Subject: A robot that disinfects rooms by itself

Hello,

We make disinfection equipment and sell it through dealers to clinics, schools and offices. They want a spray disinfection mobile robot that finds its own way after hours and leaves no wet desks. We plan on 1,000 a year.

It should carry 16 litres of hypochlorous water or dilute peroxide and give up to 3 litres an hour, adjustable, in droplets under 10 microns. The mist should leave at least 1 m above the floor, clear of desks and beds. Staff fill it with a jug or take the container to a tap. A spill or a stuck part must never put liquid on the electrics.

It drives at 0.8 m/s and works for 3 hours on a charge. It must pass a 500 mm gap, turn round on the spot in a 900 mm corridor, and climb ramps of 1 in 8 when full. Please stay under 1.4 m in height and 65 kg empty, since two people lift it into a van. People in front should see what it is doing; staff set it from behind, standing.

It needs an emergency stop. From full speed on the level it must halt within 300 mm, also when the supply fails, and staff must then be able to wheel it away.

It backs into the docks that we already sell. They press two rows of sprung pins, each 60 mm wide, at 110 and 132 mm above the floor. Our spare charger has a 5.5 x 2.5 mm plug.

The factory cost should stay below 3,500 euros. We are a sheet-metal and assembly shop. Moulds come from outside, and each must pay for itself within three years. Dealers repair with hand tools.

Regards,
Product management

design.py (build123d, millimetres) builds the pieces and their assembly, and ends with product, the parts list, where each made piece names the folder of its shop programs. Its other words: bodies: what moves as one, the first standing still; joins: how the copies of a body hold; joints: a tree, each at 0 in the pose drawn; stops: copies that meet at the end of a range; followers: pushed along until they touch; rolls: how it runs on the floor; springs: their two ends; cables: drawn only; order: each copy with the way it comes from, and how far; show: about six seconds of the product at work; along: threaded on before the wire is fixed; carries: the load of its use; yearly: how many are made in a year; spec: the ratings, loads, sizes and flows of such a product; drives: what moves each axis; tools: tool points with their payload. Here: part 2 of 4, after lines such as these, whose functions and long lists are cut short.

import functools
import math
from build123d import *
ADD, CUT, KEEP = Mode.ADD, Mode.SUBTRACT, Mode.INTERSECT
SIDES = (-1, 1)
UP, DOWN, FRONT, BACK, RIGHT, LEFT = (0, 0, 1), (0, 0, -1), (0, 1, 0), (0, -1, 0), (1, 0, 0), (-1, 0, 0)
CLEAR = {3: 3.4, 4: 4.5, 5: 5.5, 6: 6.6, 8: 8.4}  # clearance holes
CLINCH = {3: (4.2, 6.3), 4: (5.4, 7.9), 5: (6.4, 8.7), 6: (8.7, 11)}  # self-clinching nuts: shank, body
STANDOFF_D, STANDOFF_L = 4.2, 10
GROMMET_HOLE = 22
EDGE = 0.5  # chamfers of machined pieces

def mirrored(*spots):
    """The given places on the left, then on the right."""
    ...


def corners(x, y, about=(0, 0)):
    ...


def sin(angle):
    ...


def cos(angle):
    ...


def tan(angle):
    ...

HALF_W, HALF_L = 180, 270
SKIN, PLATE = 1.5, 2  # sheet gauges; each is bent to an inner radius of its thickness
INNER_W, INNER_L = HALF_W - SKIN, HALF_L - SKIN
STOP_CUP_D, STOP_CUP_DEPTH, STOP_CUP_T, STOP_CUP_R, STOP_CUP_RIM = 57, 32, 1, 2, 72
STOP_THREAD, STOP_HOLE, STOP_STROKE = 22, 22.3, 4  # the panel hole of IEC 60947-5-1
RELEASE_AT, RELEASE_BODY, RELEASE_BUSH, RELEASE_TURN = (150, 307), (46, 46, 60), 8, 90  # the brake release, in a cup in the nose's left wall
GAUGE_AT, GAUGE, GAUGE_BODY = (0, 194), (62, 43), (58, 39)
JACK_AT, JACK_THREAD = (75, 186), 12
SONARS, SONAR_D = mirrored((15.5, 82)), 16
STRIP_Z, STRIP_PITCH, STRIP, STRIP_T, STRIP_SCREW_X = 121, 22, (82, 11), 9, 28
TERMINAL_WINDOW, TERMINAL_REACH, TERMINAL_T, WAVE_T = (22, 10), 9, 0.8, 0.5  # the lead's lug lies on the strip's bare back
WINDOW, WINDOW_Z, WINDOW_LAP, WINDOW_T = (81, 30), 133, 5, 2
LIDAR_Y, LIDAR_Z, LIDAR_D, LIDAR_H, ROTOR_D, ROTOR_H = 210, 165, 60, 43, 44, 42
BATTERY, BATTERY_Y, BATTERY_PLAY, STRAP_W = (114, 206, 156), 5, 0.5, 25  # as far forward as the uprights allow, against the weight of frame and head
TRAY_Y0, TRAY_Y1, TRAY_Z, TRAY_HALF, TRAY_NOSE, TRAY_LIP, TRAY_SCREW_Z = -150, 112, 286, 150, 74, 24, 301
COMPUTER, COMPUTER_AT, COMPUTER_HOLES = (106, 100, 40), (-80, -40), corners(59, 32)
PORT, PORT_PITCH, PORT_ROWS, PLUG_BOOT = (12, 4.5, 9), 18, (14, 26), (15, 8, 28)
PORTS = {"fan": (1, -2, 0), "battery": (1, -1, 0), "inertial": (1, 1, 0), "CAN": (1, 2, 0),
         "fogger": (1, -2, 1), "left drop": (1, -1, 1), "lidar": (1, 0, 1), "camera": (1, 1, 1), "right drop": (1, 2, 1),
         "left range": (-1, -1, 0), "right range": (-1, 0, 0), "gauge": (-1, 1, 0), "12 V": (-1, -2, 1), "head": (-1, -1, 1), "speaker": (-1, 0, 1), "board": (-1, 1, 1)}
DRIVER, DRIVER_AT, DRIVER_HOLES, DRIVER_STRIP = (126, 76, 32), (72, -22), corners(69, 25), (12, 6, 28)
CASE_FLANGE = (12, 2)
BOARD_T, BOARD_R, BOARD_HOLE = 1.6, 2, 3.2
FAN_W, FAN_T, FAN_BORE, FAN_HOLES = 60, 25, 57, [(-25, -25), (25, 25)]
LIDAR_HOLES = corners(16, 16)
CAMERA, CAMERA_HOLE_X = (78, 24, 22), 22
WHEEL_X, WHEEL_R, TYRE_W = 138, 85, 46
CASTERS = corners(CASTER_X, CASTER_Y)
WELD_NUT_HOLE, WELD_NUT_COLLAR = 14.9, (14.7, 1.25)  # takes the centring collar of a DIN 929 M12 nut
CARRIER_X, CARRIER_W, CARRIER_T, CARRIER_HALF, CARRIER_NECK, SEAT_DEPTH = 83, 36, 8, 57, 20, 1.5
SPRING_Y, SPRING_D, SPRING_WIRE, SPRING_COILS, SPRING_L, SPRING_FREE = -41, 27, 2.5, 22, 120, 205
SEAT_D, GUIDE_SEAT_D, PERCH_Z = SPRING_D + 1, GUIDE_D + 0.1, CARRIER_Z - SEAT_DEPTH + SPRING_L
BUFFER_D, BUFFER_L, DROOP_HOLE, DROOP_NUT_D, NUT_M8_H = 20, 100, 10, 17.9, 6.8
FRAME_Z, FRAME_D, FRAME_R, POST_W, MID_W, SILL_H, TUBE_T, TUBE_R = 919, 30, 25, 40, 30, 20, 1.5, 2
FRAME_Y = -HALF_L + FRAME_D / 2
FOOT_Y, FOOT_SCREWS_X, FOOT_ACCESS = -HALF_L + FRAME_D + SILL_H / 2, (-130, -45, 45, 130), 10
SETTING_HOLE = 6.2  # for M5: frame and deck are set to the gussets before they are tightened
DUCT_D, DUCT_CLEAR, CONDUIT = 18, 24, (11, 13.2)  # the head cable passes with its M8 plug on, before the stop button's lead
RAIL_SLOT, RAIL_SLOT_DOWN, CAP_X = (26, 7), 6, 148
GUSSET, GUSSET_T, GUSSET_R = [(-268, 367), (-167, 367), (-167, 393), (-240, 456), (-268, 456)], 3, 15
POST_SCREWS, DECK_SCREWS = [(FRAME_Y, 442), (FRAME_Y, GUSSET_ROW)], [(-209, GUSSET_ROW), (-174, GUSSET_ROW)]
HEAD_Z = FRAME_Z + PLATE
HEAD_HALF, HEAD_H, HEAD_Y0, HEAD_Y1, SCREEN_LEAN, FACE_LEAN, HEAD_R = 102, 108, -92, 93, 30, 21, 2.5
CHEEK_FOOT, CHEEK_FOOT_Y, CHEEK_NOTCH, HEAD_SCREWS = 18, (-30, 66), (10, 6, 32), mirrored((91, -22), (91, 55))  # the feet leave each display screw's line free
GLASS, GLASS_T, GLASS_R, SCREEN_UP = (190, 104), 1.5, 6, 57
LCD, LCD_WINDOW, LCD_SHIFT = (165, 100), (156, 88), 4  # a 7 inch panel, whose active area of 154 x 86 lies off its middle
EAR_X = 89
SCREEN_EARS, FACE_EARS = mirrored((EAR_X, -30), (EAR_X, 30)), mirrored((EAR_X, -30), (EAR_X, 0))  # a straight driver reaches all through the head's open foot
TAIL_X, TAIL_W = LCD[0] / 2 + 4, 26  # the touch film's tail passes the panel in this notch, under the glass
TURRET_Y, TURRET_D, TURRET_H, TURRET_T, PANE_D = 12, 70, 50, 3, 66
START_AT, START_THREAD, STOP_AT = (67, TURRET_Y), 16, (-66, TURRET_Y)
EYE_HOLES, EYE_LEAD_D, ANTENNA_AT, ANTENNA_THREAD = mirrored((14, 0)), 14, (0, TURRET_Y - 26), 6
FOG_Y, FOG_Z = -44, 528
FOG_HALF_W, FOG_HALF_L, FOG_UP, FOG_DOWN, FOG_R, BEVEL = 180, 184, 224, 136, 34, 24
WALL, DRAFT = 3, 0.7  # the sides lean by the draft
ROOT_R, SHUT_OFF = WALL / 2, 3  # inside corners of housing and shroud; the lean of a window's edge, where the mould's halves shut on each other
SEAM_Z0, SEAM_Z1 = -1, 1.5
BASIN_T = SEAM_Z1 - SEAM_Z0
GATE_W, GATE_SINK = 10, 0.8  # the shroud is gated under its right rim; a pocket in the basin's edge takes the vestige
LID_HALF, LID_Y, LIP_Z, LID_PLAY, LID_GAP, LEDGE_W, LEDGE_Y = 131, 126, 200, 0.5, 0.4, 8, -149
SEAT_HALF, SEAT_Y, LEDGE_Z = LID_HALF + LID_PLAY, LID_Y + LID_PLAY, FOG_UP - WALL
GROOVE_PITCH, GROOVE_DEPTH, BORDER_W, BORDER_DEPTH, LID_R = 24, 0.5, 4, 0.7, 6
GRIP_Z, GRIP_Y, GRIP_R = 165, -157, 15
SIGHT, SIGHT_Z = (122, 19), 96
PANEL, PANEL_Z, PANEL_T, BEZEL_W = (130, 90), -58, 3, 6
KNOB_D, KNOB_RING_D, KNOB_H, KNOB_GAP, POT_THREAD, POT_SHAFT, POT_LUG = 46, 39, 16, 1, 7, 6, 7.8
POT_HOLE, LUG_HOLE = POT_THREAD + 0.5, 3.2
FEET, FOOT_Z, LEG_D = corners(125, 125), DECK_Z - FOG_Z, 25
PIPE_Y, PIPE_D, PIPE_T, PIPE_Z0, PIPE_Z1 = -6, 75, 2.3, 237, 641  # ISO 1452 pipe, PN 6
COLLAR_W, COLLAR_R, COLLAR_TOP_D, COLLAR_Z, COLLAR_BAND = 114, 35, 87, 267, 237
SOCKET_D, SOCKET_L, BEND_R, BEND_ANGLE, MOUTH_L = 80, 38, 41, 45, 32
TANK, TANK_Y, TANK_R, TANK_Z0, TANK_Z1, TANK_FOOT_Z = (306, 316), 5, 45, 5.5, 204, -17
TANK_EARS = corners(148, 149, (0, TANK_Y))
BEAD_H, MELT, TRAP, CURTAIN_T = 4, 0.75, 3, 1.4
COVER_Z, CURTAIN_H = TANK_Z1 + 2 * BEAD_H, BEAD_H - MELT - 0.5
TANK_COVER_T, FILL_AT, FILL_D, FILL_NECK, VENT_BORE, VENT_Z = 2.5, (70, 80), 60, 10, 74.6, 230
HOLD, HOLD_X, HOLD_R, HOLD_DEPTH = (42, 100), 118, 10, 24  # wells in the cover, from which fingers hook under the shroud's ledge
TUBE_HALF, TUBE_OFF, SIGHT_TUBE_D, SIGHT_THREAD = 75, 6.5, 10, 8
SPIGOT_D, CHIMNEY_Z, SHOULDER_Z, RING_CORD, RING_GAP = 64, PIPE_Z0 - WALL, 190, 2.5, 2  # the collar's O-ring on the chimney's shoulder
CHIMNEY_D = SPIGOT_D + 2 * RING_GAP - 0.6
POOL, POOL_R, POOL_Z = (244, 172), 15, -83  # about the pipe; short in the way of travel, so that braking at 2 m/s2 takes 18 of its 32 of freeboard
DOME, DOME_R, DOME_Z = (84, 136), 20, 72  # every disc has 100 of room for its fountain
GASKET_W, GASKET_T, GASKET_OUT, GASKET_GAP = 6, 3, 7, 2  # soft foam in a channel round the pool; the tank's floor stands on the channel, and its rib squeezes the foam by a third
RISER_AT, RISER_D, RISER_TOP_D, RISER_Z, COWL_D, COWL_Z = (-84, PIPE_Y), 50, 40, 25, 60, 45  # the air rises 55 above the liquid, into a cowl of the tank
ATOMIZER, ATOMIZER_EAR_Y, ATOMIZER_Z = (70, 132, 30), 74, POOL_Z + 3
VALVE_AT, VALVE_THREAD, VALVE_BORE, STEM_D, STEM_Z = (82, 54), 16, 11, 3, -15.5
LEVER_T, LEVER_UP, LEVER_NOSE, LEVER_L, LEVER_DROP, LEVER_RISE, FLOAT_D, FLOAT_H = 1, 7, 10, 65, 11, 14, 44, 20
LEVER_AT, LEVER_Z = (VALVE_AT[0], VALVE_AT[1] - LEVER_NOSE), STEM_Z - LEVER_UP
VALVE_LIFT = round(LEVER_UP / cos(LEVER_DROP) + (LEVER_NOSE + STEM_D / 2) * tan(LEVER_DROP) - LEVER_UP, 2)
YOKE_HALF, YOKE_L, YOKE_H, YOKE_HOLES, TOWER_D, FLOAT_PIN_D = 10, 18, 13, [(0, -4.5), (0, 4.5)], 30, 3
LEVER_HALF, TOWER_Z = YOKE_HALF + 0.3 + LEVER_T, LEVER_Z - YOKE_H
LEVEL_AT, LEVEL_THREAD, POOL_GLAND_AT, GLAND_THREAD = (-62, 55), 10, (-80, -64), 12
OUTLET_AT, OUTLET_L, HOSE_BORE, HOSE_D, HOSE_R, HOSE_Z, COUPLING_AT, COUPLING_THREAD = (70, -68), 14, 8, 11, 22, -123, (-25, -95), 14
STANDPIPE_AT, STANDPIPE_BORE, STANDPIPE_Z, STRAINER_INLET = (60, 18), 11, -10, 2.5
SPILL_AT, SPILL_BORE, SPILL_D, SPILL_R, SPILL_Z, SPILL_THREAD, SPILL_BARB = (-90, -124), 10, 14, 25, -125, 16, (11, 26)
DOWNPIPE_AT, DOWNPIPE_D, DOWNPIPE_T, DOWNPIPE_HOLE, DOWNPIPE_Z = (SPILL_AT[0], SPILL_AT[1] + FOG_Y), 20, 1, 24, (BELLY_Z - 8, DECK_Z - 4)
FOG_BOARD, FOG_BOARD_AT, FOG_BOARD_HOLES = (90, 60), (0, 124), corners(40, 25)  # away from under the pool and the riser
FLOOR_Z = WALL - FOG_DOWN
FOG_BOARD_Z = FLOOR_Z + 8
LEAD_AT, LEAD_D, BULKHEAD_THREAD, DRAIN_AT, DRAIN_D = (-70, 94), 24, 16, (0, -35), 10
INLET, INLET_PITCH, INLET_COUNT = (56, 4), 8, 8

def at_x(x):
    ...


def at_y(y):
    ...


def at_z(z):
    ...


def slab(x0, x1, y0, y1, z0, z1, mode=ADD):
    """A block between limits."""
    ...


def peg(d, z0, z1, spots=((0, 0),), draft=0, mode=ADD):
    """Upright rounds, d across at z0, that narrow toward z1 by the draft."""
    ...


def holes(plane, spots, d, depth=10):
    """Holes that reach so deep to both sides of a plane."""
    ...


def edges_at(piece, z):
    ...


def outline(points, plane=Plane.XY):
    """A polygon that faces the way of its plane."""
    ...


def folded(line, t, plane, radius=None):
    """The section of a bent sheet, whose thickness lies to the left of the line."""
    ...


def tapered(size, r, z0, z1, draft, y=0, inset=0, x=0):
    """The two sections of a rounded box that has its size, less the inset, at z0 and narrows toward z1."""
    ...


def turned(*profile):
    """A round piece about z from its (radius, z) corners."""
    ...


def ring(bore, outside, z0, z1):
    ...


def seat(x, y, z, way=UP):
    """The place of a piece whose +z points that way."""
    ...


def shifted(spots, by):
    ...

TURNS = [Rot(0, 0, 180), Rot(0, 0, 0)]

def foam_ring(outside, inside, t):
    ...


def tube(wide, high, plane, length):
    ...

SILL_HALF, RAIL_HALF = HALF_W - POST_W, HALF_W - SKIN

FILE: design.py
def make_sill():
    with BuildPart() as piece:
        tube(FRAME_D, SILL_H, at_x(-SILL_HALF), 2 * SILL_HALF)
        Hole(DUCT_CLEAR / 2)
    return piece.part


def make_frame_foot():
    with BuildPart() as piece:
        tube(SILL_H, SILL_H, at_x(-RAIL_HALF), 2 * RAIL_HALF)
        spots = [(x, 0) for x in FOOT_SCREWS_X]
        holes(at_z(-SILL_H / 2), spots, SETTING_HOLE, 2 * TUBE_T)
        holes(at_z(SILL_H / 2), spots, FOOT_ACCESS, 2 * TUBE_T)
    return piece.part


def make_foot_cap():
    with BuildPart() as piece:
        with BuildSketch():
            RectangleRounded(SILL_H, SILL_H, TUBE_R)
        extrude(amount=SKIN)
    return piece.part


CORNER_AT = (HALF_W - FRAME_R, POST_W / 2 - FRAME_R)  # on the top rail, about its middle


def make_top_rail():
    """Its ends are milled round, and stepped on top, for the corner caps."""
    (x, z), r = CORNER_AT, FRAME_R - SKIN
    with BuildPart() as piece:
        tube(FRAME_D, POST_W, at_x(-RAIL_HALF), 2 * RAIL_HALF)
        with BuildSketch(Plane.XZ):
            with Locations((x, z)):
                Rectangle(POST_W, POST_W, align=Align.MIN)
                Circle(r, mode=CUT)
            with Locations((CAP_X, z + r)):
                Rectangle(POST_W, POST_W, align=Align.MIN)
            mirror(about=Plane.YZ)
        extrude(amount=FRAME_D, both=True, mode=CUT)
        with BuildSketch(at_y(-FRAME_D / 2)), Locations((0, POST_W / 2 - RAIL_SLOT_DOWN)):
            SlotOverall(*RAIL_SLOT)
        extrude(amount=-TUBE_T, mode=CUT)
        Hole(DUCT_CLEAR / 2)
    return piece.part


def make_corner_cap():
    with BuildPart() as piece:
        line = [(HALF_W, -POST_W / 2), (HALF_W, POST_W / 2), (CAP_X, POST_W / 2)]
        extrude(folded(line, SKIN, Plane.XZ, FRAME_R - SKIN), FRAME_D / 2, both=True)
    return piece.part


def make_head_shelf():
    with BuildPart() as piece:
        with BuildSketch(), Locations((0, (HEAD_Y0 + HEAD_Y1) / 2)):
            RectangleRounded(2 * HEAD_HALF, HEAD_Y1 - HEAD_Y0, 3)
        extrude(amount=-PLATE)
        holes(Plane.XY, HEAD_SCREWS, CLEAR[4])
        Hole(DUCT_D / 2)
    return piece.part


def gusset(side):
    with BuildPart() as piece:
        extrude(outline(GUSSET, Plane.YZ), side * GUSSET_T)
        tips = piece.edges().filter_by(Axis.X)
        shoulder = tips.sort_by_distance((0, *GUSSET[2]))[0]
        fillet([edge for edge in tips if edge != shoulder], 3)
        fillet(piece.edges().filter_by(Axis.X).sort_by_distance((0, *GUSSET[2]))[0], GUSSET_R)
        with Locations(*[seat(side * GUSSET_T, y, z, (side, 0, 0)) for y, z in POST_SCREWS + DECK_SCREWS]):
            CounterSinkHole(CLEAR[4] / 2, HEADS["ISO10642"][4][0] / 2, counter_sink_angle=90)
    return piece.part


def make_left_gusset():
    return gusset(-1)


def make_right_gusset():
    return gusset(1)


# ---- Head
def slope(y, lean, way):
    """The middle of a display on the hood's sloping face that starts at y."""
    c, s = cos(lean), sin(lean)
    return Plane((0, y - way * SCREEN_UP * s, SCREEN_UP * c), x_dir=(-way, 0, 0), z_dir=(0, way * c, s))


SCREEN_PLANE, FACE_PLANE = slope(HEAD_Y0, SCREEN_LEAN, -1), slope(HEAD_Y1, FACE_LEAN, 1)


def make_head_hood():
    front = [(HEAD_Y1 - z * tan(FACE_LEAN), z) for z in (SKIN * sin(FACE_LEAN), HEAD_H)]
    rear = [(HEAD_Y0 + z * tan(SCREEN_LEAN), z) for z in (HEAD_H, SKIN * sin(SCREEN_LEAN))]
    with BuildPart() as piece:
        extrude(folded(front + rear, SKIN, Plane.YZ, HEAD_R), HEAD_HALF, both=True)
        for plane, ears in ((SCREEN_PLANE, SCREEN_EARS), (FACE_PLANE, FACE_EARS)):
            with BuildSketch(plane):
                RectangleRounded(*LCD_WINDOW, 1)
                with Locations(*ears):
                    Circle(STANDOFF_D / 2)
            extrude(amount=-SKIN, mode=CUT)
        with BuildSketch(SCREEN_PLANE):
            RectangleRounded(TAIL_X, TAIL_W, 1, align=(Align.MIN, Align.CENTER))
        extrude(amount=-SKIN, mode=CUT)
        top = at_z(HEAD_H)
        holes(top, [START_AT], START_THREAD + 0.3, SKIN)
        holes(top, [STOP_AT], STOP_HOLE, SKIN)
        holes(top, shifted(EYE_HOLES, (0, TURRET_Y)), CLEAR[3], SKIN)
        holes(top, [(0, TURRET_Y)], EYE_LEAD_D, SKIN)
        holes(top, [ANTENNA_AT], ANTENNA_THREAD + 0.3, SKIN)
    return piece.part


def cheek(side):
    (y0, y1), (deep, *notch), toe = CHEEK_FOOT_Y, CHEEK_NOTCH, HEAD_HALF - CHEEK_FOOT
    inset = [SKIN / cos(lean) for lean in (FACE_LEAN, SCREEN_LEAN)]
    front, rear, high = HEAD_Y1 - inset[0], HEAD_Y0 + inset[1], HEAD_H - SKIN
    with BuildPart() as piece:
        with BuildSketch(at_x(side * HEAD_HALF)) as plan:
            Polygon((front, 0), (front - high * tan(FACE_LEAN), high), (rear + high * tan(SCREEN_LEAN), high), (rear, 0), align=None)
            fillet(plan.vertices().group_by(Axis.Y)[-1], HEAD_R)
            with Locations(((y0 + y1) / 2, 0)):  # bend relief
                Rectangle(y1 - y0 + 2 * SKIN, 5 * SKIN, mode=CUT)
        extrude(amount=-side * SKIN)
        line = [(side * toe, 0), (side * HEAD_HALF, 0), (side * HEAD_HALF, CHEEK_FOOT)]
        extrude(folded(line[::side], SKIN, at_y(y1)), y1 - y0)
        slab(side * toe, side * (toe + deep), *notch, 0, SKIN, CUT)  # the driver's way to the face display's lower screw
        holes(Plane.XY, HEAD_SCREWS, CLINCH[4][0])
    return piece.part


def make_left_cheek():
    return cheek(-1)


def make_right_cheek():
    return cheek(1)


def make_turret():
    """Plastic, so that the antenna radiates through it."""
    with BuildPart() as piece:
        peg(TURRET_D, 0, TURRET_H, draft=DRAFT)  # drafted
        peg(TURRET_D - 2 * TURRET_T, 0, TURRET_H, draft=DRAFT, mode=CUT)
        holes(at_z(TURRET_H), [(0, 0)], PANE_D, WINDOW_T)
    return piece.part


def make_turret_window():
    with BuildPart() as piece:
        peg(PANE_D - 0.4, 0, WINDOW_T)
    return piece.part


LCD_BACK = STANDOFF_L + BOARD_T


def display(computer, ears):
    """Lies behind the hood; the ears of its board are screwed to standoffs, which the cover glass hides."""
    with BuildPart() as piece:
        slab(-LCD[0] / 2, LCD[0] / 2, LCD_SHIFT - LCD[1] / 2, LCD_SHIFT + LCD[1] / 2, -LCD_BACK, -SKIN)
        with BuildSketch(at_z(-LCD_BACK)), Locations(*[(0, y) for x, y in ears if x > 0]):
            SlotOverall(2 * EAR_X + 10, 10)
        extrude(amount=BOARD_T)
        holes(at_z(-LCD_BACK), ears, BOARD_HOLE)
        slab(-55, 55, -32, 20, -LCD_BACK - computer, -LCD_BACK)
    return piece.part


# ---- Fogger
@functools.cache
def fog_form(way, inset=0):
    """The fogger's form above (1) or below (-1) the seam, less an inset; it runs a little past the seam."""
    far, past = (FOG_UP if way > 0 else FOG_DOWN) - inset, -5

    def leaning(half, far):
        right = [(half - inset - h * tan(DRAFT), way * h) for h in (past, far)]
        return (right + [(-u, v) for u, v in right[::-1]])[::way]

    with BuildPart() as piece:
        with BuildSketch(Plane.YZ) as side:
            Polygon(*leaning(FOG_HALF_L, far), align=None)
            fillet(side.vertices().group_by(Axis.Y)[-(way > 0)], FOG_R - inset)
        extrude(amount=FOG_HALF_W - inset, both=True)
        rims = [e for e in piece.edges() if abs(e.center().X) > FOG_HALF_W - inset - 1 and way * e.center().Z > 0]
        chamfer(rims, BEVEL - inset * (2 - math.sqrt(2)))
        extrude(outline(leaning(FOG_HALF_W, far + 1), Plane.XZ), 2 * FOG_HALF_L, both=True, mode=KEEP)
    return piece.part


@functools.cache
def fog_room(way):
    """The room inside the fogger's wall, rounded along both edges of the bevels."""
    with BuildPart() as room:
        add(fog_form(way, WALL))
        sides = room.faces().sort_by(SortBy.AREA).filter_by(lambda face: abs(face.normal_at().X) > 0.9)[-2:]
        band = room.faces().filter_by(lambda face: abs(face.normal_at().X) < 0.1 and way * face.center().Z > 0)
        fillet([e for face in sides + band for e in face.edges() if abs(e.center().X) > 1 and way * e.center().Z > 0], ROOT_R)
    return room.part


def fog_plan(inset, z):
    """The fogger's eight-sided outline at its seam."""
    with BuildSketch(at_z(z)) as plan:
        Rectangle(2 * (FOG_HALF_W - inset), 2 * (FOG_HALF_L - inset))
        chamfer(plan.vertices(), BEVEL - inset * (2 - math.sqrt(2)))
    return plan.sketch.face()


def front_wall(z):
    """The outside of the front wall at that height; it leans away from the seam."""
    lean = math.copysign(tan(DRAFT), z)
    return Plane((0, FOG_HALF_L - z * lean, z), x_dir=(-1, 0, 0), z_dir=(0, 1, lean))


PANEL_PLANE, SIGHT_PLANE = front_wall(PANEL_Z), front_wall(SIGHT_Z)
COUPLING_PLANE = Plane(Pos(COUPLING_AT[0], 0, 0) * Rot(0, 0, 180) * front_wall(COUPLING_AT[1]).location)
TUBE_PLANE = Plane((0, TANK_Y + TANK[1] / 2 - (TANK_Z1 - SIGHT_Z) * tan(DRAFT), SIGHT_Z), x_dir=LEFT, z_dir=(0, 1, -tan(DRAFT)))
TUBE_ENDS = [(0, s * TUBE_HALF) for s in SIDES]


def grip_section(grow, y):
    """The grip recess in the rear wall; it widens toward the top."""
    half, low, high = SEAT_HALF + grow, GRIP_Z - grow, FOG_UP + 5
    lean = (FOG_UP - WALL - GRIP_Z) * tan(DRAFT)
    with BuildSketch(at_y(y)) as section:
        Polygon((half - lean, low), (half, high), (-half, high), (lean - half, low), align=None)
        fillet(section.vertices().group_by(Axis.Y)[0], GRIP_R + grow)
    return section.sketch


def shroud_room():
    low, under = GRIP_Z - 2 * WALL, LEDGE_Z - WALL
    with BuildPart() as sunk:  # the grip recess and the lids' seat, from inside
        extrude(grip_section(WALL, SEAT_Y + WALL), 2 * FOG_HALF_L)
        opening = [(GRIP_Y + WALL, under), (GRIP_Y, under - WALL), (GRIP_Y - (under - WALL - low) * tan(SHUT_OFF), low), (FOG_HALF_L, low), (FOG_HALF_L, under)]
        extrude(outline(opening, Plane.YZ), FOG_HALF_W, both=True, mode=CUT)
        fillet(sunk.edges().group_by(Axis.Y)[-1].sort_by(SortBy.LENGTH)[:2], LID_R + WALL)
    with BuildPart() as room:
        add(fog_room(1))
        add(sunk.part, mode=CUT)
        fillet(room.edges(Select.NEW), ROOT_R)
    return room.part


def make_shroud():
    with BuildPart() as piece:
        add(fog_form(1))
        add(shroud_room(), mode=CUT)
        slab(-HALF_L, HALF_L, -HALF_L, HALF_L, -10, SEAM_Z1, CUT)
        extrude(grip_section(0, LEDGE_Y), 2 * FOG_R, mode=CUT)
        with BuildSketch(at_z(LEDGE_Z)), Locations((0, SEAT_Y - HALF_L)):  # the lids' seat
            RectangleRounded(2 * SEAT_HALF, 2 * HALF_L, LID_R + LID_PLAY)
        extrude(amount=WALL, mode=CUT)
        with BuildSketch(at_z(LEDGE_Z)), Locations((0, (LEDGE_Y + SEAT_Y) / 2)):
            RectangleRounded(2 * (SEAT_HALF - LEDGE_W), SEAT_Y - LEDGE_Y - 2 * LEDGE_W, 10)
        extrude(amount=-WALL, mode=CUT)
        peg(7, TANK_Z1, FOG_UP - 2, TANK_EARS, -1)  # bosses for the tank
        peg(2.3, TANK_Z1, FOG_UP - WALL, TANK_EARS, 0.5, CUT)
        with BuildSketch(SIGHT_PLANE):
            SlotOverall(*SIGHT, rotation=90)
        extrude(amount=2 * WALL, both=True, mode=CUT)
    return piece.part


def make_sight_glass():
    with BuildPart() as piece:
        with BuildSketch():
            SlotOverall(SIGHT[0] + 10, SIGHT[1] + 10, rotation=90)
        extrude(amount=WINDOW_T)
    return piece.part


def lid(side):
    """Half of the fill cover; its rear lip curls down over the grip recess."""
    half, gap = LID_HALF - 0.3, LID_GAP
    lean = (FOG_UP - LIP_Z) * tan(DRAFT)
    with BuildPart() as piece:
        add(fog_form(1))
        add(fog_form(1, WALL), mode=CUT)
        ends = [(side * gap, LIP_Z), (side * half, LIP_Z), (side * (half - lean), FOG_UP), (side * (gap + lean), FOG_UP)]
        extrude(outline(ends, at_y(LID_Y)), 2 * FOG_HALF_L, mode=KEEP)
        with BuildSketch(at_z(FOG_UP)):
            with Locations((side * half, LID_Y)):  # the front corner
                Rectangle(2 * LID_R, 2 * LID_R)
            with Locations((side * (half - LID_R), LID_Y - LID_R)):
                Circle(LID_R, mode=CUT)
            with Locations((0, PIPE_Y)):
                RectangleRounded(COLLAR_W + 1.5, COLLAR_W + 1.5, COLLAR_R + 0.75)
        extrude(amount=-WALL, mode=CUT)
        border, middle = (2 * (half - WALL), LID_Y - LEDGE_Y - 3 * WALL), (LEDGE_Y + LID_Y + WALL) / 2
        with BuildSketch(at_z(FOG_UP)), Locations((0, middle)):
            RectangleRounded(*border, LID_R)
            RectangleRounded(*[v - 2 * BORDER_W for v in border], LID_R - BORDER_W, mode=CUT)
        extrude(amount=-BORDER_DEPTH, mode=CUT)
        with BuildSketch(Plane((0, PIPE_Y, FOG_UP), x_dir=(1, 1, 0), z_dir=(1, -1, 0))), GridLocations(GROOVE_PITCH, 1, 15, 1):
            Rectangle(GROOVE_DEPTH * math.sqrt(2), GROOVE_DEPTH * math.sqrt(2), rotation=45)
        grooves = extrude(amount=FOG_HALF_L + 20, both=True, mode=Mode.PRIVATE)
        field = Pos(0, middle, FOG_UP) * Box(*[v - BORDER_W - 1 for v in border], WALL, mode=Mode.PRIVATE)
        add(grooves & field, mode=CUT)
    return piece.part


def make_left_lid():
    return lid(-1)


def make_right_lid():
    return lid(1)


def panel_outline(grow, z):
    with BuildSketch(PANEL_PLANE.offset(z)) as section:
        RectangleRounded(PANEL[0] + 2 * grow, PANEL[1] + 2 * grow, 3 + grow)
    return section.sketch.face()


def make_fogger_housing(drilled=True):
    board = shifted(FOG_BOARD_HOLES, FOG_BOARD_AT)
    with BuildPart() as piece:
        add(fog_form(-1))
        add(fog_room(-1), mode=CUT)
        slab(-HALF_L, HALF_L, -HALF_L, HALF_L, SEAM_Z0, 10, CUT)
        loft([panel_outline(BEZEL_W, -WALL / 2), panel_outline(1.6, PANEL_T)], ruled=True)  # the bezel round the knob's panel
        loft([panel_outline(0.2, 0), panel_outline(0.4, PANEL_T)], ruled=True, mode=CUT)
        peg(LEG_D + 1 + 2 * WALL, FOOT_Z, -FOG_DOWN, FEET, -3)  # hollow feet, which take the basin's legs
        peg(LEG_D + 1, FOOT_Z + WALL, FLOOR_Z, FEET, -3, CUT)
        holes(at_z(FOOT_Z), FEET, CLEAR[5])
        peg(6.5, FLOOR_Z, FOG_BOARD_Z, board, 1)
        peg(2.4, FOG_BOARD_Z, FLOOR_Z - 1, board, 0.5, CUT)
        with BuildSketch(Plane((*RISER_AT, FLOOR_Z))), GridLocations(1, INLET_PITCH, 1, INLET_COUNT):  # air inlet
            SlotOverall(*INLET)
        extrude(amount=-WALL, mode=CUT)
        holes(at_z(FLOOR_Z), [LEAD_AT], LEAD_D)
        holes(at_z(FLOOR_Z), [SPILL_AT], SPILL_THREAD + 0.5)
        if drilled:
            holes(PANEL_PLANE, [(0, 0)], POT_HOLE)
            holes(PANEL_PLANE, [(POT_LUG, 0)], LUG_HOLE)
            holes(COUPLING_PLANE, [(0, 0)], COUPLING_THREAD + 0.5)
            holes(at_z(FLOOR_Z), [DRAIN_AT], DRAIN_D)
    return piece.part


ATOMIZER_HOLES = [(0, s * ATOMIZER_EAR_Y) for s in SIDES]
FAN_SCREWS, ATOMIZER_SCREWS, YOKE_SCREWS = shifted(FAN_HOLES, RISER_AT), shifted(ATOMIZER_HOLES, (0, PIPE_Y)), shifted(YOKE_HOLES, LEVER_AT)
POOL_UNDER, OUTLET_D, SPILL_SPIGOT_D = POOL_Z - BASIN_T, HOSE_BORE + 0.6, SPILL_BORE + 0.6


def rib(size, r, y, inset, t, z0, z1, draft=1):
    """An endless rib whose outside lies that far inside a rounded outline; it is t thick at its root, z0."""
    loft(tapered(size, r, z0, z1, draft, y, inset), ruled=True)
    loft(tapered(size, r, z0, z1, -draft, y, inset + t), ruled=True, mode=CUT)

def make_basin(drilled=True):  # its edge is the seam
    under, leg_z, lip, lean = POOL_UNDER, FOOT_Z + WALL, WALL + 0.8, math.degrees(math.atan((RISER_D - RISER_TOP_D) / 2 / (RISER_Z - POOL_UNDER)))
    with BuildPart() as piece:
        extrude(fog_plan(0.6, SEAM_Z0), BASIN_T)
        slab(FOG_HALF_W - WALL - 0.4, FOG_HALF_W, -GATE_W / 2 - 2, GATE_W / 2 + 2, SEAM_Z1 - GATE_SINK, SEAM_Z1, CUT)  # room for the shroud's gate
        loft([fog_plan(lip, SEAM_Z1), fog_plan(lip + 0.4, SEAM_Z1 + 7)], ruled=True)  # the lip that locates the shroud
        loft([fog_plan(lip + 2, SEAM_Z1), fog_plan(lip + 1.9, SEAM_Z1 + 7)], ruled=True, mode=CUT)
        for out in (GASKET_OUT + GASKET_W / 2 + 1.4, GASKET_OUT - GASKET_W / 2 + 0.2):  # the gasket's channel, 0.4 narrower than the foam
            rib(POOL, POOL_R, PIPE_Y, -out, 1.6, SEAM_Z1, TANK_Z0)
        loft(tapered(POOL, POOL_R, SEAM_Z1, under, 1, PIPE_Y, -BASIN_T), ruled=True)
        loft(tapered(POOL, POOL_R, SEAM_Z1, POOL_Z, 1, PIPE_Y), ruled=True, mode=CUT)
        loft(tapered(POOL, POOL_R, SEAM_Z1, SEAM_Z1 - 2, 40, PIPE_Y, -1.6), ruled=True, mode=CUT)  # lead-in for the tank's skirt
        fillet(edges_at(piece, under), 1.5 * BASIN_T)
        fillet(edges_at(piece, POOL_Z), BASIN_T / 2)
        peg(LEG_D, leg_z, SEAM_Z1, FEET, -1)
        peg(LEG_D - 2 * BASIN_T, leg_z + BASIN_T, SEAM_Z1, FEET, -1, CUT)
        holes(at_z(leg_z), FEET, CLEAR[5])
        peg(RISER_D + 2 * BASIN_T, under, RISER_Z, [RISER_AT], lean)  # the fan's air rises above the liquid here
        peg(RISER_D, under, RISER_Z, [RISER_AT], lean, CUT)
        peg(7.5, POOL_Z, POOL_Z + 10, FAN_SCREWS, 1)
        peg(2.8, under, POOL_Z + 8, FAN_SCREWS, 0.5, CUT)
        peg(7.5, POOL_Z, ATOMIZER_Z + 9, ATOMIZER_SCREWS, 1)
        peg(2.8, ATOMIZER_Z + 9, POOL_Z, ATOMIZER_SCREWS, 0.5, CUT)
        peg(TOWER_D, TOWER_Z, POOL_Z, [LEVER_AT], -1)  # carries the float's yoke
        peg(TOWER_D - 2 * BASIN_T, TOWER_Z - BASIN_T, under, [LEVER_AT], -1, CUT)
        peg(6.5, TOWER_Z - BASIN_T, TOWER_Z - 11.5, YOKE_SCREWS, 1)
        peg(2.3, TOWER_Z, TOWER_Z - 9.5, YOKE_SCREWS, 0.5, CUT)
        peg(STANDPIPE_BORE + 4.5, STANDPIPE_Z, POOL_Z, [STANDPIPE_AT], -0.5)
        peg(STANDPIPE_BORE, POOL_Z, STANDPIPE_Z, [STANDPIPE_AT], -0.5, CUT)
        for d, at in ((OUTLET_D, OUTLET_AT), (SPILL_SPIGOT_D, STANDPIPE_AT)):  # the spigots of the drain hose and the overflow hose
            peg(d, under, under - OUTLET_L, [at], 0.5)
            peg(d - 3.4, under - OUTLET_L, POOL_Z, [at], -0.5, CUT)
        if drilled:
            holes(at_z(POOL_Z), [LEVEL_AT], LEVEL_THREAD + 0.3)
        holes(at_z(POOL_Z), [POOL_GLAND_AT], GLAND_THREAD + 0.3)
    return piece.part


GASKET, GASKET_WINDOW = [([v + 2 * grow for v in POOL], POOL_R + grow) for grow in (GASKET_OUT + GASKET_W / 2, GASKET_OUT - GASKET_W / 2)]


def make_tank_gasket():
    return foam_ring(GASKET, GASKET_WINDOW, GASKET_T)


def make_float_yoke():  # its top corners stop the lever both ways
    half, web = YOKE_L / 2, LEVER_UP - LEVER_T
    rear, front = [(web - half * sin(angle)) / cos(angle) for angle in (LEVER_DROP, LEVER_RISE)]
    with BuildPart() as piece:
        extrude(folded([(-YOKE_HALF, web), (-YOKE_HALF, -YOKE_H), (YOKE_HALF, -YOKE_H), (YOKE_HALF, web)], LEVER_T, Plane.XZ), half, both=True)
        extrude(outline([(-half, rear), (half, front), (half, web), (-half, web)], Plane.YZ), YOKE_HALF, both=True, mode=CUT)
        holes(Plane.YZ, [(0, 0)], FLOAT_PIN_D + 0.2, 2 * YOKE_HALF)
        holes(at_z(-YOKE_H), YOKE_HOLES, CLEAR[3], 2 * LEVER_T)
    return piece.part


def make_float_lever():  # drawn level, about its pin
    ear, nose = 5, LEVER_NOSE + 4
    with BuildPart() as piece:
        with BuildSketch(at_z(LEVER_UP)) as plan:
            Polygon((LEVER_HALF, nose), (-LEVER_HALF, nose), (-LEVER_HALF, -nose), (-ear, -LEVER_L - ear), (ear, -LEVER_L - ear), (LEVER_HALF, -nose), align=None)
            fillet(plan.vertices(), 2)
            with Locations(*mirrored((LEVER_HALF, 0))):  # bend relief
                Rectangle(5 * LEVER_T, 2 * ear + 3 * LEVER_T, mode=CUT)
        extrude(amount=-LEVER_T)
        extrude(folded([(LEVER_HALF, -ear), (LEVER_HALF, LEVER_UP), (-LEVER_HALF, LEVER_UP), (-LEVER_HALF, -ear)], LEVER_T, Plane.XZ), ear, both=True)
        holes(Plane.YZ, [(0, 0)], FLOAT_PIN_D + 0.2, 2 * LEVER_HALF)
        holes(at_z(LEVER_UP), [(0, -LEVER_L)], CLEAR[4])
    return piece.part


TANK_FLOOR = TANK_Z0 + WALL


def weld_bead(root, way):
    """The curtain and the bead, up (1) or down (-1) from a level."""
    rib(TANK, TANK_R, TANK_Y, -TRAP, CURTAIN_T, root, root + way * CURTAIN_H)
    rib(TANK, TANK_R, TANK_Y, 0, WALL, root, root + way * BEAD_H)


def make_tank(drilled=True):
    chimney, foot = [(0, PIPE_Y)], (TANK_Z1 - TANK_Z0) * tan(DRAFT) + 4
    with BuildPart() as piece:
        loft(tapered(TANK, TANK_R, TANK_Z1, TANK_Z0, DRAFT, TANK_Y), ruled=True)
        loft(tapered(TANK, 5, TANK_Z1, TANK_Z1 - WALL, 1, TANK_Y, -TRAP - 0.5), ruled=True)  # the ledge, by which the welder holds it; its corners are the ears
        holes(at_z(TANK_Z1), TANK_EARS, CLEAR[3])
        loft(tapered(TANK, TANK_R, TANK_Z1, TANK_FLOOR, DRAFT, TANK_Y, WALL), ruled=True, mode=CUT)
        fillet(edges_at(piece, TANK_Z0), 1 + WALL / 2)
        fillet(edges_at(piece, TANK_FLOOR), WALL / 2)
        weld_bead(TANK_Z1, 1)
        rib(TANK, TANK_R, TANK_Y, foot, 2.2, TANK_Z0, SEAM_Z1)  # stands on the basin
        rib(POOL, POOL_R, PIPE_Y, -GASKET_OUT - 1.1, 2.2, TANK_Z0, SEAM_Z1 + GASKET_GAP)  # presses the gasket
        rib(POOL, POOL_R, PIPE_Y, 1, 2.2, TANK_Z0, TANK_FOOT_Z)  # the skirt: it enters the pool, and on a table the tank stands on it, with its valve clear
        loft(tapered(DOME, DOME_R, TANK_Z0, DOME_Z + WALL, DRAFT, PIPE_Y, -WALL), ruled=True)
        peg(CHIMNEY_D, SHOULDER_Z, DOME_Z + WALL, chimney, -DRAFT)
        peg(SPIGOT_D, SHOULDER_Z, CHIMNEY_Z, chimney, DRAFT)
        loft(tapered(DOME, DOME_R, TANK_Z0, DOME_Z, DRAFT, PIPE_Y), ruled=True, mode=CUT)
        peg(CHIMNEY_D - 2 * WALL, SHOULDER_Z - 2, DOME_Z, chimney, -DRAFT, CUT)
        peg(SPIGOT_D - 2 * WALL, SHOULDER_Z - 2, CHIMNEY_Z, chimney, DRAFT, CUT)
        peg(COWL_D + 2 * WALL, TANK_Z0, COWL_Z + WALL, [RISER_AT], DRAFT)  # turns the air down on the liquid
        peg(COWL_D, TANK_Z0, COWL_Z, [RISER_AT], DRAFT, CUT)
        if drilled:
            holes(at_z(TANK_Z0), [VALVE_AT], VALVE_THREAD + 0.3)
            holes(TUBE_PLANE, TUBE_ENDS, CLEAR[SIGHT_THREAD], 2 * WALL)
    return piece.part


TANK_TOP = COVER_Z + TANK_COVER_T


def make_tank_cover():
    t, vent = TANK_COVER_T, [(0, PIPE_Y)]
    with BuildPart() as piece:
        loft(tapered(TANK, TANK_R, COVER_Z, TANK_TOP, 1, TANK_Y, -TRAP), ruled=True)
        fillet(edges_at(piece, TANK_TOP), 1.5)
        weld_bead(COVER_Z, -1)
        for s in SIDES:
            loft(tapered(HOLD, HOLD_R, TANK_TOP, TANK_TOP - HOLD_DEPTH - t, 2, PIPE_Y, -t, s * HOLD_X), ruled=True)
            loft(tapered(HOLD, HOLD_R, TANK_TOP, TANK_TOP - HOLD_DEPTH, 2, PIPE_Y, 0, s * HOLD_X), ruled=True, mode=CUT)
        peg(VENT_BORE + 2 * t, VENT_Z, TANK_TOP, vent, -1)  # the tank breathes between this neck and the collar, 24 above the full level
        peg(VENT_BORE, VENT_Z, COVER_Z, vent, -1, CUT)
        peg(FILL_D + 2 * t, TANK_TOP, TANK_TOP - FILL_NECK, [FILL_AT], 0.5)
        peg(FILL_D, TANK_TOP, TANK_TOP - FILL_NECK, [FILL_AT], 0.5, CUT)
    return piece.part


def collar_skirt(*sections):
    """Rounded squares, as (across, corner radius, z)."""
    return [tapered((w, w), r, z, z, 0)[0] for w, r, z in sections]


def make_collar():
    """Its sleeve is guided on the chimney's spigot and grips the O-ring; the pipe is cemented in the socket above."""
    top, socket, slack = COLLAR_TOP_D / 2, PIPE_D / 2 + 0.05, 0.3
    guide, mouth, step, low = SPIGOT_D / 2 + 0.2, SPIGOT_D / 2 + RING_GAP, SHOULDER_Z + 1.5 * RING_CORD, SHOULDER_Z - 3
    neck, bore = guide - (CHIMNEY_Z - SHOULDER_Z) * tan(DRAFT), SPIGOT_D / 2 - WALL - 0.5
    with BuildPart() as piece:
        for less, top_less, band, roof, mode in ((0, 0, COLLAR_BAND, COLLAR_Z, ADD), (WALL, 1.4, COLLAR_BAND - 1, COLLAR_Z - WALL, CUT)):
            w, r = COLLAR_W - 2 * less, COLLAR_R - less
            loft(collar_skirt((w, r, LEDGE_Z), (w - 2 * slack, r - slack, band), (2 * (top - top_less), top - top_less - 1, roof)), ruled=True, mode=mode)
        peg(2 * socket + 2, PIPE_Z0, COLLAR_Z, mode=CUT)
        section = [(socket + 2.8, COLLAR_Z), (socket + slack, COLLAR_Z), (socket, PIPE_Z0), (bore, PIPE_Z0), (bore + 0.1, CHIMNEY_Z),
                   (neck, CHIMNEY_Z), (guide, step), (mouth - 0.05, step), (mouth + 0.02, low + 1.5), (mouth + 0.5, low), (mouth + 2, low), (mouth + 2.6, CHIMNEY_Z), (socket + 2.3, CHIMNEY_Z),
                   (socket + 2.8, COLLAR_Z - WALL)]
        revolve(outline(section, Plane.XZ), Axis.Z)
    return piece.part


def make_mist_pipe():
    return ring(PIPE_D - 2 * PIPE_T, PIPE_D, 0, PIPE_Z1 - PIPE_Z0)


def make_elbow():  # a stock pipe fitting
    mouth = Pos(0, BEND_R, WALL) * Rot(-BEND_ANGLE, 0, 0) * Pos(0, -BEND_R, 0)
    bore = PIPE_D - 2.5 * PIPE_T
    with BuildPart() as piece:
        with BuildSketch(at_z(WALL)):
            Circle(PIPE_D / 2)
            Circle(bore / 2, mode=CUT)
        revolve(axis=Axis((0, BEND_R, WALL), LEFT), revolution_arc=BEND_ANGLE)
        for place, length in ((seat(0, 0, WALL, DOWN), SOCKET_L + WALL), (mouth, MOUTH_L)):
            with Locations(place):  # solvent sockets for 75 mm pipe
                peg(SOCKET_D, 0, length)
                peg(bore, 0, WALL, mode=CUT)
                peg(PIPE_D + 0.2, WALL, length, mode=CUT)
    return piece.part


def make_knob_panel():
    with BuildPart() as piece:
        with BuildSketch():
            RectangleRounded(*PANEL, 3)
        extrude(amount=PANEL_T)
        Hole(POT_HOLE / 2)
    return piece.part


HUB_Z, SHAFT_Z, KNOB_BORE = 3, KNOB_H - BASIN_T - 2, POT_SHAFT - 0.1  # the drill's point stays within the cored hole


def make_knob(drilled=True):
    roof = KNOB_H - BASIN_T
    with BuildPart() as piece:
        peg(KNOB_D, 0, KNOB_H, draft=2)
        fillet(piece.edges().group_by(Axis.Z)[-1], 2)
        peg(KNOB_D - 2 * BASIN_T, 0, roof, draft=2, mode=CUT)
        fillet(edges_at(piece, roof), 1)
        peg(POT_SHAFT + 3.6, roof, HUB_Z, draft=1)
        peg(POT_SHAFT - 0.4, HUB_Z, roof, draft=0.5, mode=CUT)
        if drilled:  # takes a 6 mm split shaft with an 18 tooth knurl
            peg(KNOB_BORE, HUB_Z, SHAFT_Z, mode=CUT)
        with BuildSketch(Plane((0, 0, KNOB_H), z_dir=BACK, x_dir=RIGHT)):  # pointer
            Rectangle(0.9, 0.9, rotation=45)
        extrude(amount=KNOB_RING_D / 2 - 2, mode=CUT)
        revolve(outline([(KNOB_RING_D / 2 + u, KNOB_H + v) for u, v in ((-0.6, 0), (0, -0.6), (0.6, 0))], Plane.XZ), Axis.Z, mode=CUT)  # the ring inside the rim
    return piece.part


# ---- Bought units
def case(size, spots=(), thread=4, r=4):
    """A unit's rounded case, with tapped holes in its underside."""
    with BuildPart() as piece:
        with BuildSketch():
            RectangleRounded(size[0], size[1], r)
        extrude(amount=size[2])
        if spots:
            holes(Plane.XY, spots, thread, 8)
    return piece.part


def flanged(size, spots):
    """A unit's case on a base plate that is screwed down from above."""
    with BuildPart() as piece:
        add(case(size, r=2))
        add(case((size[0] + 2 * CASE_FLANGE[0], size[1], CASE_FLANGE[1])))
        holes(Plane.XY, spots, CLEAR[4])
    return piece.part


def port(name):
    way, column, row = PORTS[name]
    return seat(column * PORT_PITCH, way * COMPUTER[1] / 2, PORT_ROWS[row], (0, way, 0))


def make_lead_plug():
    with BuildPart() as piece:
        add(case(PLUG_BOOT, r=2))
        slab(-PORT[0] / 2, PORT[0] / 2, -PORT[1] / 2, PORT[1] / 2, -PORT[2], 0)
    return piece.part


def make_computer():
    with BuildPart() as piece:
        add(flanged(COMPUTER, COMPUTER_HOLES))
        with Locations(*map(port, PORTS)):
            Box(PORT[0], PORT[1], 2 * PORT[2], mode=CUT)
        with Locations((0, 0, COMPUTER[2])), GridLocations(9, 1, 11, 1):  # cooling fins
            Box(5, COMPUTER[1], 14, mode=CUT)
    return piece.part


def make_motor_driver():
    with BuildPart() as piece:
        add(flanged(DRIVER, DRIVER_HOLES))
        with Locations((0, 0, DRIVER[2])), GridLocations(1, 9, 1, 7):
            Box(DRIVER[0], 5, 8, mode=CUT)
        slab(3 - DRIVER[0] / 2, DRIVER[0] / 2 - 3, -DRIVER[1] / 2, -DRIVER[1] / 2 - DRIVER_STRIP[0], *DRIVER_STRIP[1:])  # terminals for enable, supply and motors
    return piece.part


def make_battery():
    with BuildPart() as piece:
        slab(-BATTERY[0] / 2, BATTERY[0] / 2, -BATTERY[1] / 2, BATTERY[1] / 2, 0, BATTERY[2])
        fillet(piece.edges(), 5)
    return piece.part


def make_fan():
    with BuildPart() as piece:
        add(case((FAN_W, FAN_W, FAN_T)))
        Hole(FAN_BORE / 2)
        holes(Plane.XY, corners(25, 25), 4.3, FAN_T)
        peg(24, 0, 3)
        for turn in (45, 135):  # struts
            with Locations((0, 0, 1.5)):
                Box(FAN_W, 3, 3, rotation=(0, 0, turn))
        peg(4, 3, FAN_T - 6)
    return piece.part


def make_impeller():
    with BuildPart() as piece:
        peg(26, 3.5, FAN_T - 2)
        with Locations((0, 0, 13)), PolarLocations(19.5, 7):
            Box(15, 1.2, 15, rotation=(40, 0, 0))
        peg(4.1, 3, FAN_T - 5.9, mode=CUT)
    return piece.part


def make_lidar_base():
    with BuildPart() as piece:
        peg(LIDAR_D, 0, LIDAR_H)
        peg(12, LIDAR_H, LIDAR_H + 12)
        holes(Plane.XY, LIDAR_HOLES, 3, 8)
    return piece.part


def make_lidar_rotor():
    with BuildPart() as piece:
        peg(ROTOR_D, 0.1, ROTOR_H)
        fillet(piece.edges().group_by(Axis.Z)[-1], 2)
        peg(12.1, 0, 12.1, mode=CUT)
        holes(at_y(ROTOR_D / 2), mirrored((7, 24)), 10, 4)  # emitter and receiver
    return piece.part


def make_depth_camera():
    with BuildPart() as piece:
        add(case(CAMERA, mirrored((CAMERA_HOLE_X, 0)), 3, 8))
        holes(at_z(CAMERA[2]), [(-24, 0), (0, 0), (24, 0)], 9, 1)
    return piece.part


def make_ceiling_camera():
    with BuildPart() as piece:
        add(case((38, 38, 28), EYE_HOLES, 3))
        peg(15, 28, 44)
    return piece.part


def panel_part(thread, length, bezel, proud):
    """A round panel fitting: its bezel stands on z = 0, its threaded body points to -z."""
    with BuildPart() as piece:
        peg(thread, -length, 0)
        peg(bezel, 0, proud)
        chamfer(piece.edges().group_by(Axis.Z)[-1], min(proud / 3, 1))
    return piece.part


def make_charge_socket():
    with BuildPart() as piece:
        add(panel_part(JACK_THREAD, 18, 15, 1.5))
        peg(6.5, -10, 1.5, mode=CUT)
        peg(2.5, -10, -1)
    return piece.part


def make_range_sensor():
    with BuildPart() as piece:
        add(panel_part(SONAR_D, 20, 22, 3))
        add(ring(11, 14, 0.5, 3), mode=CUT)
        peg(SONAR_D + 1.4, -SKIN - 0.25, -SKIN - 4, draft=10)  # the sleeve's barb
    return piece.part


def make_battery_gauge():
    (w, h), catch = GAUGE_BODY, -SKIN - 0.25
    with BuildPart() as piece:
        add(case((*GAUGE, 1.2), r=1))
        slab(-w / 2, w / 2, -h / 2, h / 2, -18, 0)
        for s in SIDES:  # spring catches
            extrude(outline([(s * w / 2, catch), (s * (w / 2 + 0.8), catch), (s * w / 2, -8)], Plane.XZ), 5, both=True)
            slab(s * (w / 2 - 1), s * (w / 2 - 3), -h, h, -15, 0, CUT)
    return piece.part


def make_stop_body():
    with BuildPart() as piece:
        add(panel_part(STOP_THREAD, 40, 29, 5))
        peg(12.1, -12, 5, mode=CUT)
    return piece.part


def make_stop_knob():
    with BuildPart() as piece:
        peg(30, 5 + STOP_STROKE, 24)
        fillet(piece.edges().group_by(Axis.Z)[-1], 3)
        peg(12, -12 + STOP_STROKE, 10)
    return piece.part


def make_release_switch():
    """Its body lies behind the cup's floor, and its bush passes through."""
    with BuildPart() as piece:
        with Locations(seat(0, 0, -STOP_CUP_T, DOWN)):
            add(case(RELEASE_BODY))
        peg(STOP_THREAD, -STOP_CUP_T, RELEASE_BUSH)
        peg(POT_SHAFT + 0.1, -20, RELEASE_BUSH, mode=CUT)
    return piece.part


def make_release_spindle():
    with BuildPart() as piece:
        peg(POT_SHAFT, -19.9, RELEASE_BUSH + 12)
        chamfer(piece.edges().group_by(Axis.Z)[-1], EDGE)
        slab(1.5, POT_SHAFT, -POT_SHAFT, POT_SHAFT, RELEASE_BUSH + 1, RELEASE_BUSH + 12, CUT)  # the knob's flat
    return piece.part


def make_release_knob():
    with BuildPart() as piece:
        peg(32, RELEASE_BUSH + 1, RELEASE_BUSH + 7)
        slab(-5.5, 5.5, -15, 15, RELEASE_BUSH + 7, RELEASE_BUSH + 21)
        fillet(piece.edges().group_by(Axis.Z)[-1], 2)
        add(make_release_spindle(), mode=CUT)
    return piece.part


def make_potentiometer():
    with BuildPart() as piece:
        peg(17, -9, 0)
        peg(POT_THREAD, 0, 9.5)
        slab(POT_LUG - 0.6, POT_LUG + 0.6, -1.3, 1.3, -2, 2.4)  # locating lug
        peg(4.1, -5, 9.5, mode=CUT)
    return piece.part


def make_pot_shaft():  # knurled and split, its halves spring 0.3; drawn plain
    tip = WALL + PANEL_T + KNOB_GAP + SHAFT_Z - 0.5
    with BuildPart() as piece:
        peg(4, -4.9, 9.6)
        peg(POT_SHAFT - 0.01, 9.6, tip)
        slab(-0.5, 0.5, -POT_SHAFT, POT_SHAFT, 12, tip, CUT)
        chamfer([e for e in edges_at(piece, tip) if e.geom_type == GeomType.CIRCLE], EDGE)
    return piece.part


def make_atomizer():
    with BuildPart() as piece:
        add(case(ATOMIZER))
        slab(-8, 8, -ATOMIZER_EAR_Y - 6, ATOMIZER_EAR_Y + 6, 9, 11)
        holes(at_z(10), ATOMIZER_HOLES, 4)
        with Locations((0, 0, ATOMIZER[2])), GridLocations(34, 42, 2, 3):  # six ceramic discs in their clamp rings
            CounterBoreHole(8, 13, 2, 5)
    return piece.part


VALVE_SEAT_Z, VALVE_GUIDE_Z = 10, -7


def make_feed_valve():
    """Its flange lies under the tank's floor and its seat in the tank; a spider guides the stem. The spring is left out."""
    with BuildPart() as piece:
        peg(VALVE_THREAD, VALVE_GUIDE_Z, VALVE_SEAT_Z)
        peg(28, -3, 0)
        Hole(VALVE_BORE / 2)
        slab(-1, 1, -VALVE_BORE / 2 - 1, VALVE_BORE / 2 + 1, VALVE_GUIDE_Z, 3)
        peg(STEM_D + 2, VALVE_GUIDE_Z, 3)
        Hole(STEM_D / 2 + 0.05)
    return piece.part


def make_feed_poppet():  # drawn shut
    collar = VALVE_GUIDE_Z - VALVE_LIFT - 0.5
    with BuildPart() as piece:
        peg(VALVE_THREAD - 1, VALVE_SEAT_Z, VALVE_SEAT_Z + 3)
        peg(STEM_D, STEM_Z - TANK_Z0, VALVE_SEAT_Z)
        peg(STEM_D + 2, collar - 1.2, collar)
    return piece.part


def make_valve_strainer():
    """The valve's nut and cap in one; the mesh over its inlets is left out."""
    with BuildPart() as piece:
        add(nut(VALVE_THREAD, 22, 5))
        add(turned((9, 5), (10.5, 5), (10.5, 17), (0, 17), (0, 15.5), (9, 15.5)))
        holes(Plane.YZ, [(0, 7)], STRAINER_INLET, VALVE_THREAD)
    return piece.part


def make_feed_float():
    with BuildPart() as piece:
        peg(FLOAT_D, -FLOAT_H, 0)
        fillet(piece.edges().filter_by(GeomType.CIRCLE), 3)
        peg(4, -8, 0, mode=CUT)
    return piece.part


FLOAT_CLIP, FLOAT_CLIP_AT = (2.3, 6, 0.6), 2 * LEVER_HALF + 0.4  # DIN 6799


def make_float_pin():
    with BuildPart() as piece:
        peg(5, -1, 0)
        peg(FLOAT_PIN_D, 0, FLOAT_CLIP_AT + 2)
        chamfer(piece.edges().group_by(Axis.Z)[-1], 0.3)
        add(ring(FLOAT_CLIP[0], 5, FLOAT_CLIP_AT, FLOAT_CLIP_AT + FLOAT_CLIP[2] + 0.05), mode=CUT)
    return piece.part


def make_sight_tube():
    """A clear tube between two elbows, whose hollow studs pass through the tank's wall."""
    with BuildPart() as piece:
        with Locations((0, 0, TUBE_OFF)):
            Cylinder(SIGHT_TUBE_D / 2, 2 * TUBE_HALF, rotation=(90, 0, 0))
        peg(14, 0, TUBE_OFF + 6, TUBE_ENDS)
        peg(SIGHT_THREAD, -10, 0, TUBE_ENDS)
        with Locations((0, 0, TUBE_OFF)):
            Cylinder(SIGHT_TUBE_D / 2 - 1, 2 * TUBE_HALF + 4, rotation=(90, 0, 0), mode=CUT)
        peg(3.5, -10, TUBE_OFF, TUBE_ENDS, mode=CUT)
    return piece.part


def make_fill_plug():
    with BuildPart() as piece:
        r = FILL_D / 2
        revolve(outline([(0, -8), (r - 1, -8), (r + 0.3, -6), (r + 0.3, 0), (r + 4, 0), (r + 4, 2.5), (r - 3, 2.5), (r - 3, -5.5), (0, -5.5)], Plane.XZ), Axis.Z)
        slab(2 - r, r - 2, -2, 2, -5.5, 5.5)  # the bar that it is pulled by
    return piece.part


COUPLING_BARB = (-13, -28)


def make_drain_coupling():
    """Shut until the draining hose's nipple is clicked in from outside."""
    with BuildPart() as piece:
        add(panel_part(COUPLING_THREAD, 12, 19, 4))
        peg(OUTLET_D, -12, COUPLING_BARB[1])
        peg(8, -6, 4, mode=CUT)
        peg(OUTLET_D - 3.4, -9, COUPLING_BARB[1], mode=CUT)
    return piece.part


def make_drain_hose():  # long enough for the basin to be lifted out and laid aside
    start, straight = (COUPLING_PLANE.from_local_coords((0, 0, z)) for z in (COUPLING_BARB[0], -55))
    way = [start, straight, (start.X, -70, HOSE_Z), (start.X, 40, HOSE_Z), (OUTLET_AT[0], 40, HOSE_Z), (*OUTLET_AT, HOSE_Z), (*OUTLET_AT, POOL_UNDER - 1)]
    with BuildPart() as piece:
        with BuildLine() as path:
            FilletPolyline(*way, radius=HOSE_R)
        with BuildSketch(COUPLING_PLANE.offset(COUPLING_BARB[0])):
            Circle(HOSE_D / 2)
            Circle(HOSE_BORE / 2, mode=CUT)
        sweep(path=path.wire())
    return piece.part


def make_overflow_elbow():
    """Stands on the housing's floor; its nozzle passes the deck and ends in the downpipe's mouth."""
    bore, barb, nozzle = SPILL_SPIGOT_D - 3.4, at_x(0).shift_origin((0, 0, SPILL_Z - FLOOR_Z)), DOWNPIPE_Z[1] - FOG_Z - FLOOR_Z - 4
    with BuildPart() as piece:
        peg(SPILL_THREAD + 4, 0, SPILL_D + 1)
        peg(SPILL_THREAD, -WALL - 6, 0)
        peg(SPILL_SPIGOT_D, nozzle, 0)
        with Locations(barb.location):
            peg(SPILL_SPIGOT_D, 0, SPILL_BARB[1])
            peg(bore, 0, SPILL_BARB[1], mode=CUT)
        peg(bore + 1, nozzle, SPILL_D - 1.5, mode=CUT)
    return piece.part


def make_overflow_hose():  # as slack as the drain hose
    start, turn_x = (SPILL_AT[0] + SPILL_BARB[0], SPILL_AT[1], SPILL_Z), STANDPIPE_AT[0] - 2 * SPILL_R - 2
    way = [start, (turn_x, SPILL_AT[1], SPILL_Z), (turn_x, STANDPIPE_AT[1], SPILL_Z), (*STANDPIPE_AT, SPILL_Z), (*STANDPIPE_AT, POOL_UNDER - 1)]
    with BuildPart() as piece:
        with BuildLine() as path:
            FilletPolyline(*way, radius=SPILL_R)
        with BuildSketch(Plane(start, z_dir=RIGHT)):
            Circle(SPILL_D / 2)
            Circle(SPILL_BORE / 2, mode=CUT)
        sweep(path=path.wire())
    return piece.part


def make_fogger_socket():
    with BuildPart() as piece:
        add(panel_part(BULKHEAD_THREAD, 14, 20, 2))
        peg(14, 2, 12)
    return piece.part


def make_fogger_plug():
    return turned((0, 12), (7, 12), (7, 3), (9.5, 3), (9.5, 18), (8, 18), (8, 36), (6.5, 42), (0, 42))


def make_level_switch():
    """The lower float opens it when the pool is dry, the upper one before it overflows."""
    with BuildPart() as piece:
        add(turned((0, -14), (LEVEL_THREAD / 2, -14), (LEVEL_THREAD / 2, 0), (10, 0), (10, 4), (4, 4), (4, 82), (0, 82)))
        for low, high in ((28, 48), (60, 74)):
            peg(24, low, high)
    return piece.part


# ---- Standard parts
HEADS = {"ISO4762": {4: (7, 4), 5: (8.5, 5), 6: (10, 6), 8: (13, 8)}, "ISO7380": {3: (5.7, 1.65), 4: (7.6, 2.2), 5: (9.5, 2.75), 6: (10.5, 3.3)},
         "ISO7045": {3: (5.6, 2.4), 4: (8, 3.1)}, "ISO10642": {4: (8.96, 0)}, "TAPPING": {2.9: (5.5, 2.4), 3.5: (6.6, 2.9)}}


def hexagon_bolt(d, length, flats=13, high=5.3):
    with BuildPart() as piece:
        peg(d, -length, 0)
        chamfer(piece.edges().group_by(Axis.Z)[0], 0.1 * d)
        with BuildSketch():
            RegularPolygon(flats / 2, 6, major_radius=False)
        extrude(amount=high)
    return piece.part


@functools.cache
def screw(name):
    kind, size = name.split()
    d, length = map(float, size.lstrip("M").split("x"))
    if kind == "ISO4017":
        return hexagon_bolt(d, length)
    wide, high = HEADS[kind][d]
    r, w = d / 2, wide / 2
    head = {"ISO4762": [(r, 0), (w, 0), (w, 0.9 * high), (0.9 * w, high)], "ISO10642": [(r, r - w), (w, 0)],
            "ISO7380": [(r, 0), (w, 0), (w, 0.15 * high), (0.9 * w, 0.4 * high), (0.4 * w, high)]}.get(kind, [(r, 0), (w, 0), (w, 0.5 * high), (0.6 * w, high)])
    tip = [(0.2 * r, -length), (r, 0.8 * d - length)] if kind == "TAPPING" else [(0.77 * r, -length), (r, 0.1 * d - length)]
    with BuildPart() as piece:
        revolve(outline([(0, -length), *tip, *head, (0, high)], Plane.XZ), Axis.Z)
        with BuildSketch(at_z(high)):
            RegularPolygon(0.33 * d, 6, major_radius=False)
        extrude(amount=-0.35 * d, mode=CUT)
    return piece.part


@functools.cache
def nut(d, flats, high, collar=0):
    with BuildPart() as piece:
        with BuildSketch():
            RegularPolygon(flats / 2, 6, major_radius=False)
        extrude(amount=high)
        if collar:
            peg(0.93 * flats, high, high + collar)
        Hole(d / 2)
    return piece.part


@functools.cache
def clinch(d):
    shank, body = (v / 2 for v in CLINCH[d])
    high = {3: 1.5, 6: 4}.get(d, 2)
    return turned((d / 2, -0.9), (shank, -0.9), (shank, 0), (body, 0), (body, high), (d / 2, high))


@functools.cache
def grommet(grip, hole=GROMMET_HOLE):
    r, bore = hole / 2, hole / 2 - 2.5
    return turned((bore, -1.5), (r + 0.8, -1.5), (r + 0.8, 0), (r, 0), (r, grip), (r + 2, grip), (r + 2, grip + 1.5), (bore, grip + 1.5))


def make_gland():
    with BuildPart() as piece:
        add(nut(GLAND_THREAD, 15, 3.5))
        revolve(outline([(3.3, -8), (6, -8), (6, 5.5), (8.4, 5.5), (8.4, 17), (6, 22), (3.3, 22)], Plane.XZ), Axis.Z)
    return piece.part


def e_clip(groove, outside, t):
    with BuildPart() as piece:
        add(ring(groove, outside, 0, t))
        slab(-0.42 * groove, 0.42 * groove, 0, outside, 0, t, CUT)
    return piece.part


def make_caster_nut():  # its three weld projections are drawn melted down
    with BuildPart() as piece:
        add(nut(12, 19, 10))
        add(ring(12, WELD_NUT_COLLAR[0], -WELD_NUT_COLLAR[1], 0))
    return piece.part


def make_droop_nut():
    with BuildPart() as piece:
        add(nut(8, 13, 8.5, 2.6))
        add(ring(8, DROOP_NUT_D, 0, 1.2))
    return piece.part


def make_ring_lug():
    """Its barrel is bent up at a right angle."""
    with BuildPart() as piece:
        peg(8, 0, TERMINAL_T)
        slab(0, TERMINAL_REACH, -2, 2, 0, TERMINAL_T)
        peg(4.4, 0, 12, [(TERMINAL_REACH, 0)])
        Hole(2.15)
    return piece.part


# ---- Places
FOGGER, HEAD = Pos(0, FOG_Y, FOG_Z), Pos(0, FRAME_Y, HEAD_Z)
HUBS = [turn * seat(WHEEL_X, 0, WHEEL_R, RIGHT) for turn in TURNS]

PERCHES = [turn * Pos(CARRIER_X, SPRING_Y, PERCH_Z) for turn in TURNS]
COMPUTER_SEAT = Pos(*COMPUTER_AT, TRAY_Z)
DISPLAYS = [HEAD * plane.location for plane in (SCREEN_PLANE, FACE_PLANE)]
EARS = [p * Pos(x, y) for p, ears in zip(DISPLAYS, (SCREEN_EARS, FACE_EARS)) for x, y in ears]
SWIVELS = [Location((x, y, 0), (0, 0, 180 * (y > 0))) for x, y in CASTERS]
STOP_SEAT = HEAD * Pos(*STOP_AT, HEAD_H)
RELEASE_SEAT = seat(STOP_CUP_DEPTH - INNER_W, *RELEASE_AT, LEFT)
BLOCK_SEAT = seat(0, -INNER_L, STRIP_Z, BACK)
